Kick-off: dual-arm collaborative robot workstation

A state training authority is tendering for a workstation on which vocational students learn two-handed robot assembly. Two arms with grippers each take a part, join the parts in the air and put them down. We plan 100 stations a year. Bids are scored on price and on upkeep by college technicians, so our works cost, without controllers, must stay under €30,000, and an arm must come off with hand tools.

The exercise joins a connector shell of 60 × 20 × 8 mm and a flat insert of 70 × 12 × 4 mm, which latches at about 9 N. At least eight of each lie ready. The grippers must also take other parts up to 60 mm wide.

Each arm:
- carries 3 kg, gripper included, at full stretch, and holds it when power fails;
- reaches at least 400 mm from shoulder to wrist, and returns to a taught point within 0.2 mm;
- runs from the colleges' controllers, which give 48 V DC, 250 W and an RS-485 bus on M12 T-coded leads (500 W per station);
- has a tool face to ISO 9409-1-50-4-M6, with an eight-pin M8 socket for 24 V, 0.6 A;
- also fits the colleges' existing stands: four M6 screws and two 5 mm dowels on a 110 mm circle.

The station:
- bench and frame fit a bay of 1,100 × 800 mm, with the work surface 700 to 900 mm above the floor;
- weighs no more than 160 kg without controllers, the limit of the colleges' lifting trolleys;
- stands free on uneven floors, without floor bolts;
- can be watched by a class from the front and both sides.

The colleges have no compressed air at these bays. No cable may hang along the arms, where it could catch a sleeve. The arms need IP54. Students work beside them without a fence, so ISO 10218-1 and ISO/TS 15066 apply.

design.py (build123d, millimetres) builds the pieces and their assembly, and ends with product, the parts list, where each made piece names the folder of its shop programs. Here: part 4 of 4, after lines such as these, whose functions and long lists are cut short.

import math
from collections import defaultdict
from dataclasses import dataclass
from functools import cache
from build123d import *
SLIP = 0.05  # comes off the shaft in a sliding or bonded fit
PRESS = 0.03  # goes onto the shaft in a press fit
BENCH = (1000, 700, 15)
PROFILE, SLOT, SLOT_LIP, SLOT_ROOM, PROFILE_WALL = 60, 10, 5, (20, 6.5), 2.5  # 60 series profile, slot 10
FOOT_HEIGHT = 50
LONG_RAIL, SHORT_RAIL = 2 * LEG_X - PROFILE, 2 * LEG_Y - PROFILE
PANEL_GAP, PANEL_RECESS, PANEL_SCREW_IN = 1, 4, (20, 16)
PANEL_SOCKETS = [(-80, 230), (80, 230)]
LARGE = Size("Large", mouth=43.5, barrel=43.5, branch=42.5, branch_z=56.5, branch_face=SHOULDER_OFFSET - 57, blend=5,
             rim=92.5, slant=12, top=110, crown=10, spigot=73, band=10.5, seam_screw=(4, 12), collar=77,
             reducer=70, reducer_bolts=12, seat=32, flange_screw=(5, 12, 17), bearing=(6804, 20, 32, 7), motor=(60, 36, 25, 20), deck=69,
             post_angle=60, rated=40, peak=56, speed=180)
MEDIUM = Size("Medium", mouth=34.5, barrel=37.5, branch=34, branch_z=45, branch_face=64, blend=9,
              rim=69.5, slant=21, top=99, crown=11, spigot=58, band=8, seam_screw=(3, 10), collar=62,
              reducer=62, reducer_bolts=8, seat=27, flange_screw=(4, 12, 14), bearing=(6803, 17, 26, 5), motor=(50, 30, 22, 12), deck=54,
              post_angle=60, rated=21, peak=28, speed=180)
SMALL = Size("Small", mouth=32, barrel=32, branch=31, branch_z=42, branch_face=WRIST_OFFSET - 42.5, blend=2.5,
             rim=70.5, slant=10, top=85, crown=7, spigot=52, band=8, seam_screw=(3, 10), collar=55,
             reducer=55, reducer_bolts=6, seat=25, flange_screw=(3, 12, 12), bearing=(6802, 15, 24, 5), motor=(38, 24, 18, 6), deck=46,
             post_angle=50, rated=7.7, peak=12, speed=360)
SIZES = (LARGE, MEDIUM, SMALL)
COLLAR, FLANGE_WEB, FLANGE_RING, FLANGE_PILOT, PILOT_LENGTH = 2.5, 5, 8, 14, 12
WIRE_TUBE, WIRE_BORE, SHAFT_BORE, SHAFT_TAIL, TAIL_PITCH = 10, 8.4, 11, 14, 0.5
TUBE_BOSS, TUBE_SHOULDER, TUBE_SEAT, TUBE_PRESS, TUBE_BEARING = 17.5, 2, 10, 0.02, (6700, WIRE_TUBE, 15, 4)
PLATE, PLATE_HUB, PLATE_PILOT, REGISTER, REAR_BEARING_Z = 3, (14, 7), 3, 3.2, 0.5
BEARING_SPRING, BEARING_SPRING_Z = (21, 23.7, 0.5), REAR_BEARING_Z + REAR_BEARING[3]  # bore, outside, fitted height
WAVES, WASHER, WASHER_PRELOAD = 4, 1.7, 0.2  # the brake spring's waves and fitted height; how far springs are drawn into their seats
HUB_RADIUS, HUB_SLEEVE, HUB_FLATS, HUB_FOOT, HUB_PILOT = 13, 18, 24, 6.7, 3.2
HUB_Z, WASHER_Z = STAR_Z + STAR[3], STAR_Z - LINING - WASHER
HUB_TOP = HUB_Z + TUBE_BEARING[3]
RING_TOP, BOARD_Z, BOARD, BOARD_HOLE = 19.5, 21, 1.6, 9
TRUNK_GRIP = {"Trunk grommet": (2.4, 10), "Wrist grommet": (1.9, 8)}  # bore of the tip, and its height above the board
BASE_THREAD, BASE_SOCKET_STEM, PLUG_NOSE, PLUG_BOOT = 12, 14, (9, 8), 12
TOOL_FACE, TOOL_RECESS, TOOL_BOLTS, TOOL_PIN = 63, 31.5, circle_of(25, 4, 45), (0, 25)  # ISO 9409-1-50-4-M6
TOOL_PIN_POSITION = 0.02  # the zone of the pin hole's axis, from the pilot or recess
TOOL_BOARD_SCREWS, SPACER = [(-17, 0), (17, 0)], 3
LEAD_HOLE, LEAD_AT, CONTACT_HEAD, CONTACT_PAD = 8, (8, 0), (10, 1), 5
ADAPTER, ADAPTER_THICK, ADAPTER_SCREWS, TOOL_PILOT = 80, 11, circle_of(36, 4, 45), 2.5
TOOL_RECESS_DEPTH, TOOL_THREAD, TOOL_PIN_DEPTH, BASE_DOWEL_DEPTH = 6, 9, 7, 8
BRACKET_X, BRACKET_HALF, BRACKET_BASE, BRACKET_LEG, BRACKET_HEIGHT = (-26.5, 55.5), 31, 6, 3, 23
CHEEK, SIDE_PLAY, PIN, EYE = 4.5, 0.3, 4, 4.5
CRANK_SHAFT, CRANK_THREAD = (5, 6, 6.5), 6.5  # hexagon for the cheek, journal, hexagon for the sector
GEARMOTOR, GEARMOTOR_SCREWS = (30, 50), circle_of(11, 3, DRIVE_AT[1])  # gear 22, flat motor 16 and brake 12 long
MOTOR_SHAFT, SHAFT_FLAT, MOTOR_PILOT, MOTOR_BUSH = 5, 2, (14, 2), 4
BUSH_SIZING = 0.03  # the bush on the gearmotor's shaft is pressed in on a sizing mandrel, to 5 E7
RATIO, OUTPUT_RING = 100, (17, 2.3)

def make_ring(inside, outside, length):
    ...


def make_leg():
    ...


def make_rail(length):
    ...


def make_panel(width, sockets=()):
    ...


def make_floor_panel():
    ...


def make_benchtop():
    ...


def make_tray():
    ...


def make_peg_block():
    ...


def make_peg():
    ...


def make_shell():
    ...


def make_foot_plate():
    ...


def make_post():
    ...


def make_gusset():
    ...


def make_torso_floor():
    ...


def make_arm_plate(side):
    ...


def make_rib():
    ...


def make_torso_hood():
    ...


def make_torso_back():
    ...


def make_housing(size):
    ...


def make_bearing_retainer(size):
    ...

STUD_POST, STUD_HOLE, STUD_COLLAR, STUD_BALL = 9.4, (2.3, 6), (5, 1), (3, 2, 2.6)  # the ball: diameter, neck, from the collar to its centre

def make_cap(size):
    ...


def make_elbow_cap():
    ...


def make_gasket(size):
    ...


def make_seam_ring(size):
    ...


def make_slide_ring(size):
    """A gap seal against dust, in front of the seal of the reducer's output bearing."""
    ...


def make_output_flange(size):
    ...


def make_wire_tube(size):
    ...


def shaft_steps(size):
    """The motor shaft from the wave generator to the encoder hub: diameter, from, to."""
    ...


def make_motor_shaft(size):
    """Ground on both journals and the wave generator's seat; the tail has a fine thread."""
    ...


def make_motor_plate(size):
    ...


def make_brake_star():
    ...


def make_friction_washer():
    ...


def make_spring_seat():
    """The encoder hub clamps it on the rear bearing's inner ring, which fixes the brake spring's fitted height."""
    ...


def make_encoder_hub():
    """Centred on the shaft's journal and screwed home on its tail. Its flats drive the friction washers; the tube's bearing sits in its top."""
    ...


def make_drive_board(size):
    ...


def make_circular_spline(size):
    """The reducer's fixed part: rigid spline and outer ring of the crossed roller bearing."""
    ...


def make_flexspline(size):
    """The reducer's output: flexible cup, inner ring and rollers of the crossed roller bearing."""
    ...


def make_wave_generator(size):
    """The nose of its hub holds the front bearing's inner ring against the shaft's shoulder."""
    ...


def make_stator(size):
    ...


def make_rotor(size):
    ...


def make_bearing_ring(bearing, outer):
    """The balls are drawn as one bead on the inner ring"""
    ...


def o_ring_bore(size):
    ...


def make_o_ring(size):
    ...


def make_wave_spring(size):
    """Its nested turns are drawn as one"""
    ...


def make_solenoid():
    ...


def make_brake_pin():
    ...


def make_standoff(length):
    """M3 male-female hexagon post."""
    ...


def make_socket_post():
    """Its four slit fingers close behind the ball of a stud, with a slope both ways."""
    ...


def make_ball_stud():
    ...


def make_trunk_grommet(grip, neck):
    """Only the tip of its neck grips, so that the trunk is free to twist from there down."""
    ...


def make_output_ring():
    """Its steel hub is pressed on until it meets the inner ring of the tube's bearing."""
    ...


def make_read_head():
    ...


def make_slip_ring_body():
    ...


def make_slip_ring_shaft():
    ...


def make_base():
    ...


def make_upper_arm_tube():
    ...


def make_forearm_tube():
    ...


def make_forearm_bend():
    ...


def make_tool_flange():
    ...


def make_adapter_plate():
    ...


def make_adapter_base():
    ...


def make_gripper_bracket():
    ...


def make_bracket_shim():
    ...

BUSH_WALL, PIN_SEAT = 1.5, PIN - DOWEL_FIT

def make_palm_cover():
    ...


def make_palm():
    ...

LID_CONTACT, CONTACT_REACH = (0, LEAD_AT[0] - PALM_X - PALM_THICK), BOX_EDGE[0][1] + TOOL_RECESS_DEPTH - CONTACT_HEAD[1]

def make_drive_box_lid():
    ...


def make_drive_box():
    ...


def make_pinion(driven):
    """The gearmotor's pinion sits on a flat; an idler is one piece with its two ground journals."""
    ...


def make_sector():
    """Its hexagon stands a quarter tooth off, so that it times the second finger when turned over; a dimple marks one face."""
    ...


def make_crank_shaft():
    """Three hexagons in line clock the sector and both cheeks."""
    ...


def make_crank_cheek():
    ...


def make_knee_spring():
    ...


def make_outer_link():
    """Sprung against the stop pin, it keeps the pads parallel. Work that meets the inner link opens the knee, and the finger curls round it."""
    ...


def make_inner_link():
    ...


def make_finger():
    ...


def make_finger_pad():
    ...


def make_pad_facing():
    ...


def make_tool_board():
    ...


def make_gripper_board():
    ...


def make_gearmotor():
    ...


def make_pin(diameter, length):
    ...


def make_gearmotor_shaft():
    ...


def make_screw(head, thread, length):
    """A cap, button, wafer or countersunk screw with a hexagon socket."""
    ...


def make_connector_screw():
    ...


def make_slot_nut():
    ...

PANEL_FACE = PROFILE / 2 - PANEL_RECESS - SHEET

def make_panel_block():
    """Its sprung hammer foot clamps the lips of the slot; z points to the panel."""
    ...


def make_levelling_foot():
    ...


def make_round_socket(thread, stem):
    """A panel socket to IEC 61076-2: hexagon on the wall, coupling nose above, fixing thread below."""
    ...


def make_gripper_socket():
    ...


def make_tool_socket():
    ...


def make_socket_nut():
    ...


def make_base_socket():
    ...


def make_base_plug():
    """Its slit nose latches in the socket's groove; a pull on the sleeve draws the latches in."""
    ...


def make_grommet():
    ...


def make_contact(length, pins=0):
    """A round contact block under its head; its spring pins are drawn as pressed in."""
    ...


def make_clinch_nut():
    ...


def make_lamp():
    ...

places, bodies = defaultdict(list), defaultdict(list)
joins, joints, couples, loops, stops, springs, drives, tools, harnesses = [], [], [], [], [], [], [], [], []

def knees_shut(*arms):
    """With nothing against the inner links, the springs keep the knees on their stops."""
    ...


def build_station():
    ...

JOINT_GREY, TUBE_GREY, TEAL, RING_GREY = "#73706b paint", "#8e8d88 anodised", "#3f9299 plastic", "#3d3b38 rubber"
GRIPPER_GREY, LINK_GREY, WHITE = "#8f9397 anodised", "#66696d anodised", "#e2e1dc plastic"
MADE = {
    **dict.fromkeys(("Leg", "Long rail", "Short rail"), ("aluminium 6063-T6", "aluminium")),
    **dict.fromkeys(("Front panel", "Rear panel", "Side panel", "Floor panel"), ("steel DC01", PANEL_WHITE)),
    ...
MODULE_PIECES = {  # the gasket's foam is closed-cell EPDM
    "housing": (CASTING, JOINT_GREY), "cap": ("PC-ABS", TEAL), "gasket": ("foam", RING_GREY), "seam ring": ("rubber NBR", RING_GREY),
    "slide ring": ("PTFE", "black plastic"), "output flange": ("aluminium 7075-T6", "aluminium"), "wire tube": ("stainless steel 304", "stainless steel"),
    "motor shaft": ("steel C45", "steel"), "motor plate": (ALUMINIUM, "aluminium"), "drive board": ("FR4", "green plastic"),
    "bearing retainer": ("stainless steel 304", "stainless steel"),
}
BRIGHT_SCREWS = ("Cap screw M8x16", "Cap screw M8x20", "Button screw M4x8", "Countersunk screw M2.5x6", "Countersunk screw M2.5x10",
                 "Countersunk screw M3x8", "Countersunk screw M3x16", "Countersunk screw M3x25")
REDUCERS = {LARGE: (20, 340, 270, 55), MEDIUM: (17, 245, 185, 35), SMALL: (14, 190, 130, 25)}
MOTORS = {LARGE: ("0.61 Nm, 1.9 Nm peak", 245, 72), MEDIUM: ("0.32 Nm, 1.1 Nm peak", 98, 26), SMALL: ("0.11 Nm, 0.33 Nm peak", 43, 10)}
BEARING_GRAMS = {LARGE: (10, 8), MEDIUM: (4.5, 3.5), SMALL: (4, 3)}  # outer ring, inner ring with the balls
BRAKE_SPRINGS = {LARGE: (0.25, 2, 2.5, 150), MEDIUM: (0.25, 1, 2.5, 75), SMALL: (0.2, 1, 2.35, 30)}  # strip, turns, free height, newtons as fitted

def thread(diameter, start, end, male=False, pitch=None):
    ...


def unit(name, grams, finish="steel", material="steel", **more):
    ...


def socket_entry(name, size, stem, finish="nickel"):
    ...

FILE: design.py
def list_pieces():
    made = MADE | {f"{size.name} {name}": look for size in SIZES for name, look in MODULE_PIECES.items()}
    pieces = {name: {"folder": name.lower().replace(" ", "_"), "material": material, "finish": finish} for name, (material, finish) in made.items()}
    pieces["Knee spring"]["flexible"] = True
    stud = thread(3, (0, 0, 0), (0, 0, -8), True)
    for size in SIZES:
        (number, fixed, output, wave), (torque, stator, rotor) = REDUCERS[size], MOTORS[size]
        reducer = f"hollow strain wave reducer size {number}, {RATIO}:1, with sealed crossed roller output bearing"
        motor = f"frameless brushless motor {size.motor[0]} x {size.motor[3]}, 48 V, {torque}"
        # Non-contact seals keep the reducer's grease off the dry brake; C3 leaves play once the rings are pressed.
        bearing, (outer, inner) = "sealed ball bearing {}-2RZ/C3, {} x {} x {}".format(*size.bearing), BEARING_GRAMS[size]
        pieces |= {
            f"{size.name} circular spline": unit(reducer, fixed),
            f"{size.name} flexspline": unit(reducer, output,
                                            threads=[thread(size.flange_screw[0], (*p, COLLAR), (*p, COLLAR + 9)) for p in size.flange_screws]),
            f"{size.name} wave generator": unit(reducer, wave),
            f"{size.name} stator": unit(motor, stator, "copper"),
            f"{size.name} rotor": unit(motor, rotor, "blackened steel"),
            f"{size.name} wave washer": unit("nested wave spring washer 18.3 x 25 x {}, {} turns, free height {}, {} N".format(*BRAKE_SPRINGS[size]),
                                             round(1.8 * math.prod(BRAKE_SPRINGS[size][:2]), 1), material="spring steel", flexible=True),
            f"{size.name} O-ring": {"bought": f"ORING {o_ring_bore(size)}x1"},
            f"Bearing {size.bearing[0]} outer ring": unit(bearing, outer),
            f"Bearing {size.bearing[0]} inner ring": unit(bearing, inner),
        }
        pieces[f"{size.name} motor shaft"]["threads"] = [thread(SHAFT_TAIL, *[(0, 0, z) for z in shaft_steps(size)[-1][1:]], True, TAIL_PITCH)]
    pieces["Encoder hub"]["threads"] = [thread(SHAFT_TAIL, (0, 0, HUB_FOOT + HUB_PILOT), (0, 0, HUB_Z), pitch=TAIL_PITCH)]
    standards = {"Cap screw": "ISO4762", "Button screw": "ISO7380", "Countersunk screw": "ISO10642", "Dowel": "ISO2338"}
    for name in places:
        kind, _, sizes = name.rpartition(" ")
        if kind in standards:
            pieces[name] = {"bought": f"{standards[kind]} {sizes}", **({"finish": "zinc steel"} if name in BRIGHT_SCREWS else {})}
        elif kind == "Standoff":
            length = int(sizes.partition("x")[2])
            pieces[name] = unit(f"hexagon standoff {sizes}, male-female", round(0.17 * length, 1), "brass", "brass",
                                threads=[stud, thread(3, (0, 0, length), (0, 0, length - 8))])
    solenoid = "tubular solenoid actuator 10 mm, 12 V 1 W, with hardened pin and return spring"
    slip_ring = "capsule slip ring, 6 rings, paired for the supply, 60 V 2 A, with keyed head"
    tube_bearing = "sealed ball bearing {}-2RS/C3, {} x {} x {}".format(*TUBE_BEARING)
    gearmotor = "flat brushless gear motor 30 mm, 24 V 10 W, strain wave 100:1, 1.5 Nm, 2.2 Nm peak, with Hall sensors and power-off brake"
    return pieces | {
        "Brake solenoid": unit(solenoid, 4, threads=[thread(4, (0, 0, 0), (0, 0, 0.2 - PLATE), True)]),
        "Brake pin": unit(solenoid, 0.8),
        "Bearing wave washer": unit("wave spring washer 21 x 23.7 x 0.25, free height 1.8, 20 N", 0.2, material="spring steel", flexible=True),
        "Sealing screw": unit("button head sealing screw M3x8, with O-ring under the head", 0.6, "stainless steel", "stainless steel", threads=[stud]),
        "Motor encoder ring": unit("incremental magnetic encoder ring 18 x 26, 64 poles", 4, "black plastic", "ferrite"),
        "Output encoder ring": unit("absolute magnetic encoder ring 10 x 17, on a steel hub", 2, "black plastic"),
        "Encoder read head": unit("magnetic encoder read head, 3 x 3, 3.3 V", 0.1, "black plastic", "epoxy"),
        "Bearing 6700 outer ring": unit(tube_bearing, 1.1),
        "Bearing 6700 inner ring": unit(tube_bearing, 0.8),
        "Socket post": unit("spring socket clip for a 3 mm ball stud, 20 N, on an M3 stud", 1.2, material="spring steel", threads=[stud]),
        "Ball stud": unit("ball stud 3 mm, self-tapping shank 2.9 x 6", 0.6, "zinc steel", threads=[thread(2.9, (0, 0, 0), (0, 0, -STUD_HOLE[1]), True, -1.1)]),
        "Slip ring body": unit(slip_ring, 3, "black plastic", "PBT"),
        "Slip ring shaft": unit(slip_ring, 1, "black plastic", "PBT"),
        "Spacer": unit("spacer sleeve 2.7 x 5 x 3", 0.3, "brass", "brass"),
        "Gearmotor": unit(gearmotor, 170, threads=[thread(2.5, (*p, 0), (*p, 6)) for p in GEARMOTOR_SCREWS]),
        "Gearmotor shaft": unit(gearmotor, 7),
        "Wafer screw": unit("wafer head socket screw M3x6", 0.5, "stainless steel", "stainless steel", threads=[thread(3, (0, 0, 0), (0, 0, -6), True)]),
        "Bush 5x8": unit("sintered bronze bush 5 x 8 x 4", 0.8, "bronze", "sintered bronze"),
        "Bush 6x9": unit("sintered bronze bush 6 x 9 x 6", 1.5, "bronze", "sintered bronze"),
        "Bush 4x7": unit("sintered bronze bush 4 x 7 x 6", 1, "bronze", "sintered bronze"),
        "Status lamp": unit("panel LED 4 mm, green, 2 V 10 mA, with leads", 0.5, "#3fd050 plastic", "PC"),
        "Tool socket": unit("flanged M8 panel socket, 8 pins, 30 V 1.5 A, with gasket and leads", 6, TUBE_GREY, "aluminium"),
        "Base socket": socket_entry("push-pull panel socket, 4 pins, 60 V 10 A, with leads", BASE_THREAD, BASE_SOCKET_STEM),
        "Gripper socket": socket_entry("M8 panel socket, 4 pins, 30 V, black, with leads", 8, 6, "blackened steel"),
        "Controller socket": socket_entry("M12 power panel socket, T-coded, 4 pins, 63 V 12 A", 12, 10),
        "Socket nut": unit("lock nut M12x1", 3, "nickel", "brass", threads=[thread(12, (0, 0, 0), (0, 0, 3), pitch=1)]),
        "Base plug": unit("push-pull angled plug with latching clips, 4 pins, 60 V 10 A, screened", 22, "chrome", "brass"),
        "Grommet": unit("slit cable grommet 20 mm", 4, "black rubber", "rubber"),
        **{name: unit(f"slit sleeved cable grommet {BOARD_HOLE} mm, bore {grip}", 0.5, "black rubber", "rubber") for name, (grip, _) in TRUNK_GRIP.items()},
        "Contact pad": unit("round contact pad for spring pins, 4 rings, 30 V 2 A, with leads", 0.8, "black plastic", "PBT"),
        "Contact plug": unit("round spring-pin connector, 4 pins, 30 V 2 A, with leads", 1.5, "black plastic", "PBT"),
        "Contact extension": unit("round spring-pin connector, 4 pins to 4 rings, 30 V 2 A", 2.5, "black plastic", "PBT"),
        "Clinch nut": {"bought": "CLINCH M4"},
        "Slot nut": unit("T-slot nut M8, slot 10", 18, "zinc steel", threads=[thread(8, (0, 0, SLOT_LIP - 1), (0, 0, 0.5 - SLOT_ROOM[1]))]),
        "Connector screw": unit("profile connector screw M12x30", 32, "zinc steel", threads=[thread(12, (0, 0, 0), (0, 0, -30), True)]),
        "Panel block": unit("panel clip block for slot 10, with M4 nut", 12, "grey plastic", "PA6-GF30",
                            threads=[thread(4, (0, PANEL_SCREW_IN[1], PANEL_FACE), (0, PANEL_SCREW_IN[1], PANEL_FACE - 10))]),
        "Levelling foot": unit("levelling foot M12, 60 mm, with lock nut", 190, "zinc steel",
                               threads=[thread(12, (0, 0, FOOT_HEIGHT), (0, 0, FOOT_HEIGHT + 24), True)]),
        "Shell": unit("workpiece: connector shell", 5, WHITE, "PA6", prop=True),
        "Peg": unit("workpiece: flat insert", 4, "#c4c2ba plastic", "PA6", prop=True),
    }


def tool_face_tolerances():
    """On both sides of the arm's tool face the pin hole is held close to the pilot or recess, so that both go in at once."""
    def pin_hole(register, pin_z):
        return {"general": "ISO 2768-mK", "datums": [[-TOOL_PIN[1], 0, 0], [register / 2, 0, -TOOL_PILOT / 2]],
                "features": [{"at": [*TOOL_PIN, pin_z], "position": TOOL_PIN_POSITION}]}

    piloted = dict.fromkeys(("Gripper bracket", "Adapter plate"), pin_hole(TOOL_RECESS - SLIP, BRACKET_BASE / 2))
    return {"Tool flange": pin_hole(TOOL_RECESS, -TOOL_PIN_DEPTH / 2), **piloted}


def move(seconds, steady=False, **arms):
    axes = ("base", "shoulder", "elbow", "wrist 1", "wrist 2", "wrist 3")
    return {"move": {f"{arm} {axis}": angle for arm, angles in arms.items() for axis, angle in zip(axes, angles)}, "seconds": seconds, "steady": steady}


def open_jaws(**arms):
    return {"move": {f"{arm} grip": angle for arm, angle in arms.items()} | knees_shut(*arms), "seconds": 0.5}


def work_cycle():
    """The right arm tries its insert in the left arm's shell; both set their parts down in the empty nests, grip them anew and come back."""
    home, offered = [0] * 6, [5.35, 6.65, -2.21, 0.09, -3.59, -5.88]
    push = [[-1.08, -0.58, -0.08, -0.06, 0.7, 1.07], [-2.77, 1.7, -1.79, 1.3, 1.86, 2.52], [-4.37, 4.12, -3.83, 2.37, 2.99, 3.86]]
    to_tray = [[-7.56, 37.21, -12.05, 30.08, 5.53, 7.13]] * 3 + [[-9.2, 38.62, -12.96, 31.48, 6.78, 8.52], [-10.65, 40.01, -13.98, 32.58, 7.9, 9.69]]
    to_block = [[-33.1, -48.5, 40, -75.5, 90.3, -24.7], [-16.5, -42.3, 27.8, -54.6, 93.6, -56], [-5.02, -38.5, 20.61, -39.38, 91.19, -77.77],
                [-0.96, -36.83, 18.39, -34.26, 89.54, -84.55], [2.26, -35.27, 16.65, -30.38, 87.99, -89.49]]
    insertion = [move(0.2, True, right=angles) for angles in push]
    descent = [move(0.2, True, left=left, right=right) for left, right in zip(to_tray, to_block)]
    return [move(0.5, left=offered, right=push[0]), *insertion[1:], *insertion[-2::-1], move(0.3, left=home, right=home),
            move(1.2, left=to_tray[0], right=to_block[0]), *descent[1:], open_jaws(left=14, right=24), open_jaws(left=0, right=0),
            *descent[-2::-1], move(1.2, left=home, right=home)]


def copies(name, piece):
    return [place * piece for place in places[name]]


if __name__ == "__main__":
    order = build_station()
    assembly = Compound(children=[
        *copies("Leg", make_leg()),  # Leg
        *copies("Long rail", make_rail(LONG_RAIL)),  # Long rail
        *copies("Panel block", make_panel_block()),  # Panel block
        *copies("Slot nut", make_slot_nut()),  # Slot nut
        *copies("Connector screw", make_connector_screw()),  # Connector screw
        *copies("Short rail", make_rail(SHORT_RAIL)),  # Short rail
        *copies("Floor panel", make_floor_panel()),  # Floor panel
        *copies("Button screw M8x12", make_screw("Button", 8, 12)),  # Button screw M8x12
        *copies("Levelling foot", make_levelling_foot()),  # Levelling foot
        *copies("Benchtop", make_benchtop()),  # Benchtop
        *copies("Cap screw M8x16", make_screw("Cap", 8, 16)),  # Cap screw M8x16
        *copies("Foot plate", make_foot_plate()),  # Foot plate
        *copies("Post", make_post()),  # Post
        *copies("Torso floor", make_torso_floor()),  # Torso floor
        *copies("Gusset", make_gusset()),  # Gusset
        *copies("Rib", make_rib()),  # Rib
        *copies("Left arm plate", make_arm_plate(-1)),  # Left arm plate
        *copies("Right arm plate", make_arm_plate(1)),  # Right arm plate
        *copies("Dowel 8x20", make_pin(8, 20)),  # Dowel 8x20
        *copies("Grommet", make_grommet()),  # Grommet
        *copies("Cap screw M8x20", make_screw("Cap", 8, 20)),  # Cap screw M8x20
        *copies("Tray", make_tray()),  # Tray
        *copies("Peg block", make_peg_block()),  # Peg block
        *copies("Cap screw M5x20", make_screw("Cap", 5, 20)),  # Cap screw M5x20
        *copies("Cap screw M5x30", make_screw("Cap", 5, 30)),  # Cap screw M5x30
        *copies("Shell", make_shell()),  # Shell
        *copies("Peg", make_peg()),  # Peg
        *copies("Large housing", make_housing(LARGE)),  # Large housing
        *copies("Bearing 6804 outer ring", make_bearing_ring(LARGE.bearing, outer=True)),  # Bearing 6804 outer ring
        *copies("Bearing 6804 inner ring", make_bearing_ring(LARGE.bearing, outer=False)),  # Bearing 6804 inner ring
        *copies("Large stator", make_stator(LARGE)),  # Large stator
        *copies("Large motor shaft", make_motor_shaft(LARGE)),  # Large motor shaft
        *copies("Large rotor", make_rotor(LARGE)),  # Large rotor
        *copies("Bearing 6802 outer ring", make_bearing_ring(SMALL.bearing, outer=True)),  # Bearing 6802 outer ring
        *copies("Bearing 6802 inner ring", make_bearing_ring(SMALL.bearing, outer=False)),  # Bearing 6802 inner ring
        *copies("Large motor plate", make_motor_plate(LARGE)),  # Large motor plate
        *copies("Bearing wave washer", make_ring(*BEARING_SPRING[:2], BEARING_SPRING[2] + WASHER_PRELOAD)),  # Bearing wave washer
        *copies("Brake solenoid", make_solenoid()),  # Brake solenoid
        *copies("Brake pin", make_brake_pin()),  # Brake pin
        *copies("Standoff M3x18", make_standoff(18)),  # Standoff M3x18
        *copies("Large O-ring", make_o_ring(LARGE)),  # Large O-ring
        *copies("Large circular spline", make_circular_spline(LARGE)),  # Large circular spline
        *copies("Large flexspline", make_flexspline(LARGE)),  # Large flexspline
        *copies("Large wave generator", make_wave_generator(LARGE)),  # Large wave generator
        *copies("Cap screw M3x30", make_screw("Cap", 3, 30)),  # Cap screw M3x30
        *copies("Large output flange", make_output_flange(LARGE)),  # Large output flange
        *copies("Dowel 3x8", make_pin(3, 8)),  # Dowel 3x8
        *copies("Large wire tube", make_wire_tube(LARGE)),  # Large wire tube
        *copies("Cap screw M5x12", make_screw("Cap", 5, 12)),  # Cap screw M5x12
        *copies("Large slide ring", make_slide_ring(LARGE)),  # Large slide ring
        *copies("Brake star", make_brake_star()),  # Brake star
        *copies("Large wave washer", make_wave_spring(LARGE)),  # Large wave washer
        *copies("Encoder hub", make_encoder_hub()),  # Encoder hub
        *copies("Motor encoder ring", make_ring(HUB_SLEEVE, 2 * HUB_RADIUS, RING_TOP - HUB_TOP + 1)),  # Motor encoder ring
        *copies("Spring seat", make_spring_seat()),  # Spring seat
        *copies("Bearing 6700 outer ring", make_bearing_ring(TUBE_BEARING, outer=True)),  # Bearing 6700 outer ring
        *copies("Bearing 6700 inner ring", make_bearing_ring(TUBE_BEARING, outer=False)),  # Bearing 6700 inner ring
        *copies("Friction washer", make_friction_washer()),  # Friction washer
        *copies("Large bearing retainer", make_bearing_retainer(LARGE)),  # Large bearing retainer
        *copies("Medium bearing retainer", make_bearing_retainer(MEDIUM)),  # Medium bearing retainer
        *copies("Small bearing retainer", make_bearing_retainer(SMALL)),  # Small bearing retainer
        *copies("Dowel 3x30", make_pin(3, 30)),  # Dowel 3x30
        *copies("Countersunk screw M2.5x6", make_screw("Countersunk", 2.5, 6)),  # Countersunk screw M2.5x6
        *copies("Trunk grommet", make_trunk_grommet(*TRUNK_GRIP["Trunk grommet"])),  # Trunk grommet
        *copies("Wrist grommet", make_trunk_grommet(*TRUNK_GRIP["Wrist grommet"])),  # Wrist grommet
        *copies("Output encoder ring", make_output_ring()),  # Output encoder ring
        *copies("Large drive board", make_drive_board(LARGE)),  # Large drive board
        *copies("Encoder read head", make_read_head()),  # Encoder read head
        *copies("Standoff M3x12", make_standoff(12)),  # Standoff M3x12
        *copies("Medium housing", make_housing(MEDIUM)),  # Medium housing
        *copies("Bearing 6803 outer ring", make_bearing_ring(MEDIUM.bearing, outer=True)),  # Bearing 6803 outer ring
        *copies("Bearing 6803 inner ring", make_bearing_ring(MEDIUM.bearing, outer=False)),  # Bearing 6803 inner ring
        *copies("Medium stator", make_stator(MEDIUM)),  # Medium stator
        *copies("Medium motor shaft", make_motor_shaft(MEDIUM)),  # Medium motor shaft
        *copies("Medium rotor", make_rotor(MEDIUM)),  # Medium rotor
        *copies("Medium motor plate", make_motor_plate(MEDIUM)),  # Medium motor plate
        *copies("Medium O-ring", make_o_ring(MEDIUM)),  # Medium O-ring
        *copies("Medium circular spline", make_circular_spline(MEDIUM)),  # Medium circular spline
        *copies("Medium flexspline", make_flexspline(MEDIUM)),  # Medium flexspline
        *copies("Medium wave generator", make_wave_generator(MEDIUM)),  # Medium wave generator
        *copies("Cap screw M3x25", make_screw("Cap", 3, 25)),  # Cap screw M3x25
        *copies("Medium output flange", make_output_flange(MEDIUM)),  # Medium output flange
        *copies("Medium wire tube", make_wire_tube(MEDIUM)),  # Medium wire tube
        *copies("Cap screw M4x12", make_screw("Cap", 4, 12)),  # Cap screw M4x12
        *copies("Medium slide ring", make_slide_ring(MEDIUM)),  # Medium slide ring
        *copies("Medium wave washer", make_wave_spring(MEDIUM)),  # Medium wave washer
        *copies("Medium drive board", make_drive_board(MEDIUM)),  # Medium drive board
        *copies("Socket post", make_socket_post()),  # Socket post
        *copies("Ball stud", make_ball_stud()),  # Ball stud
        *copies("Small housing", make_housing(SMALL)),  # Small housing
        *copies("Small stator", make_stator(SMALL)),  # Small stator
        *copies("Small motor shaft", make_motor_shaft(SMALL)),  # Small motor shaft
        *copies("Small rotor", make_rotor(SMALL)),  # Small rotor
        *copies("Small motor plate", make_motor_plate(SMALL)),  # Small motor plate
        *copies("Small O-ring", make_o_ring(SMALL)),  # Small O-ring
        *copies("Small circular spline", make_circular_spline(SMALL)),  # Small circular spline
        *copies("Small flexspline", make_flexspline(SMALL)),  # Small flexspline
        *copies("Small wave generator", make_wave_generator(SMALL)),  # Small wave generator
        *copies("Small output flange", make_output_flange(SMALL)),  # Small output flange
        *copies("Small wire tube", make_wire_tube(SMALL)),  # Small wire tube
        *copies("Cap screw M3x12", make_screw("Cap", 3, 12)),  # Cap screw M3x12
        *copies("Small slide ring", make_slide_ring(SMALL)),  # Small slide ring
        *copies("Small wave washer", make_wave_spring(SMALL)),  # Small wave washer
        *copies("Small drive board", make_drive_board(SMALL)),  # Small drive board
        *copies("Standoff M3x10", make_standoff(10)),  # Standoff M3x10
        *copies("Slip ring body", make_slip_ring_body()),  # Slip ring body
        *copies("Slip ring shaft", make_slip_ring_shaft()),  # Slip ring shaft
        *copies("Tool flange", make_tool_flange()),  # Tool flange
        *copies("Tool socket", make_tool_socket()),  # Tool socket
        *copies("Countersunk screw M2x6", make_screw("Countersunk", 2, 6)),  # Countersunk screw M2x6
        *copies("Contact pad", make_contact(CONTACT_PAD)),  # Contact pad
        *copies("Contact extension", make_contact(2 * ADAPTER_THICK - CONTACT_HEAD[1], pins=4)),  # Contact extension
        *copies("Contact plug", make_contact(CONTACT_REACH, pins=4)),  # Contact plug
        *copies("Spacer", make_ring(2.7, 5, SPACER)),  # Spacer
        *copies("Tool board", make_tool_board()),  # Tool board
        *copies("Cap screw M2.5x8", make_screw("Cap", 2.5, 8)),  # Cap screw M2.5x8
        *copies("Base", make_base()),  # Base
        *copies("Base socket", make_base_socket()),  # Base socket
        *copies("Base plug", make_base_plug()),  # Base plug
        *copies("Countersunk screw M4x12", make_screw("Countersunk", 4, 12)),  # Countersunk screw M4x12
        *copies("Large seam ring", make_seam_ring(LARGE)),  # Large seam ring
        *copies("Upper arm tube", make_upper_arm_tube()),  # Upper arm tube
        *copies("Countersunk screw M3x10", make_screw("Countersunk", 3, 10)),  # Countersunk screw M3x10
        *copies("Medium seam ring", make_seam_ring(MEDIUM)),  # Medium seam ring
        *copies("Forearm bend", make_forearm_bend()),  # Forearm bend
        *copies("Forearm tube", make_forearm_tube()),  # Forearm tube
        *copies("Small seam ring", make_seam_ring(SMALL)),  # Small seam ring
        *copies("Large gasket", make_gasket(LARGE)),  # Large gasket
        *copies("Large cap", make_cap(LARGE)),  # Large cap
        *copies("Sealing screw", make_screw("Button", 3, 8)),  # Sealing screw
        *copies("Medium gasket", make_gasket(MEDIUM)),  # Medium gasket
        *copies("Medium cap", make_elbow_cap()),  # Medium cap
        *copies("Small gasket", make_gasket(SMALL)),  # Small gasket
        *copies("Small cap", make_cap(SMALL)),  # Small cap
        *copies("Dowel 5x16", make_pin(5, 16)),  # Dowel 5x16
        *copies("Cap screw M6x20", make_screw("Cap", 6, 20)),  # Cap screw M6x20
        *copies("Adapter plate", make_adapter_plate()),  # Adapter plate
        *copies("Dowel 6x10", make_pin(6, 10)),  # Dowel 6x10
        *copies("Button screw M6x12", make_screw("Button", 6, 12)),  # Button screw M6x12
        *copies("Adapter base", make_adapter_base()),  # Adapter base
        *copies("Palm", make_palm()),  # Palm
        *copies("Bush 6x9", make_ring(CRANK_SHAFT[1], CRANK_SHAFT[1] + 2 * BUSH_WALL + PRESS, 6)),  # Bush 6x9
        *copies("Bush 4x7", make_ring(PIN, PIN + 2 * BUSH_WALL + PRESS, 6)),  # Bush 4x7
        *copies("Gearmotor", make_gearmotor()),  # Gearmotor
        *copies("Gearmotor shaft", make_gearmotor_shaft()),  # Gearmotor shaft
        *copies("Cap screw M3x16", make_screw("Cap", 3, 16)),  # Cap screw M3x16
        *copies("Bush 5x8", make_ring(MOTOR_SHAFT + BUSH_SIZING, MOTOR_SHAFT + 2 * BUSH_WALL + PRESS, MOTOR_BUSH)),  # Bush 5x8
        *copies("Drive pinion", make_pinion(driven=True)),  # Drive pinion
        *copies("Crank shaft", make_crank_shaft()),  # Crank shaft
        *copies("Sector", make_sector()),  # Sector
        *copies("Idler pinion", make_pinion(driven=False)),  # Idler pinion
        *copies("Palm cover", make_palm_cover()),  # Palm cover
        *copies("Countersunk screw M3x16", make_screw("Countersunk", 3, 16)),  # Countersunk screw M3x16
        *copies("Drive box", make_drive_box()),  # Drive box
        *copies("Drive box lid", make_drive_box_lid()),  # Drive box lid
        *copies("Gripper board", make_gripper_board()),  # Gripper board
        *copies("Gripper socket", make_gripper_socket()),  # Gripper socket
        *copies("Status lamp", make_lamp()),  # Status lamp
        *copies("Countersunk screw M3x25", make_screw("Countersunk", 3, 25)),  # Countersunk screw M3x25
        *copies("Crank cheek", make_crank_cheek()),  # Crank cheek
        *copies("Outer link", make_outer_link()),  # Outer link
        *copies("Knee spring", make_knee_spring()),  # Knee spring
        *copies("Wafer screw", make_screw("Wafer", 3, 6)),  # Wafer screw
        *copies("Dowel 4x30", make_pin(4, 30)),  # Dowel 4x30
        *copies("Inner link", make_inner_link()),  # Inner link
        *copies("Finger", make_finger()),  # Finger
        *copies("Finger pad", make_finger_pad()),  # Finger pad
        *copies("Pad facing", make_pad_facing()),  # Pad facing
        *copies("Countersunk screw M2.5x10", make_screw("Countersunk", 2.5, 10)),  # Countersunk screw M2.5x10
        *copies("Dowel 4x16", make_pin(4, 16)),  # Dowel 4x16
        *copies("Gripper bracket", make_gripper_bracket()),  # Gripper bracket
        *copies("Bracket shim", make_bracket_shim()),  # Bracket shim
        *copies("Button screw M6x10", make_screw("Button", 6, 10)),  # Button screw M6x10
        *copies("Countersunk screw M3x8", make_screw("Countersunk", 3, 8)),  # Countersunk screw M3x8
        *copies("Torso back", make_torso_back()),  # Torso back
        *copies("Clinch nut", make_clinch_nut()),  # Clinch nut
        *copies("Button screw M4x8", make_screw("Button", 4, 8)),  # Button screw M4x8
        *copies("Torso hood", make_torso_hood()),  # Torso hood
        *copies("Rear panel", make_panel(LONG_RAIL, PANEL_SOCKETS)),  # Rear panel
        *copies("Controller socket", make_round_socket(12, 10)),  # Controller socket
        *copies("Socket nut", make_socket_nut()),  # Socket nut
        *copies("Side panel", make_panel(SHORT_RAIL)),  # Side panel
        *copies("Front panel", make_panel(LONG_RAIL)),  # Front panel
    ])

    product = {
        "name": "Dual-arm collaborative robot workstation",
        "yearly": 100,
        "pieces": list_pieces(),
        "bodies": bodies,
        "joins": joins,
        "joints": joints,
        "stops": stops,
        "springs": springs,
        "loops": loops,
        "couples": couples,
        "drives": drives,
        "tools": tools,
        "harnesses": harnesses,
        "order": order,
        "show": work_cycle(),
        "tolerances": tool_face_tolerances(),
        "spec": {
            "grams": 135000,
            "size": [*BENCH[:2], None],
            "mates": [["Tool flange-1", "PCD 50"], ["Tool flange-2", "PCD 50"], ["Base-1", "PCD 110"], ["Base-2", "PCD 110"]],
            "volts": 48,
            "watts": 500,  # two arms of 250 each
        },
    }
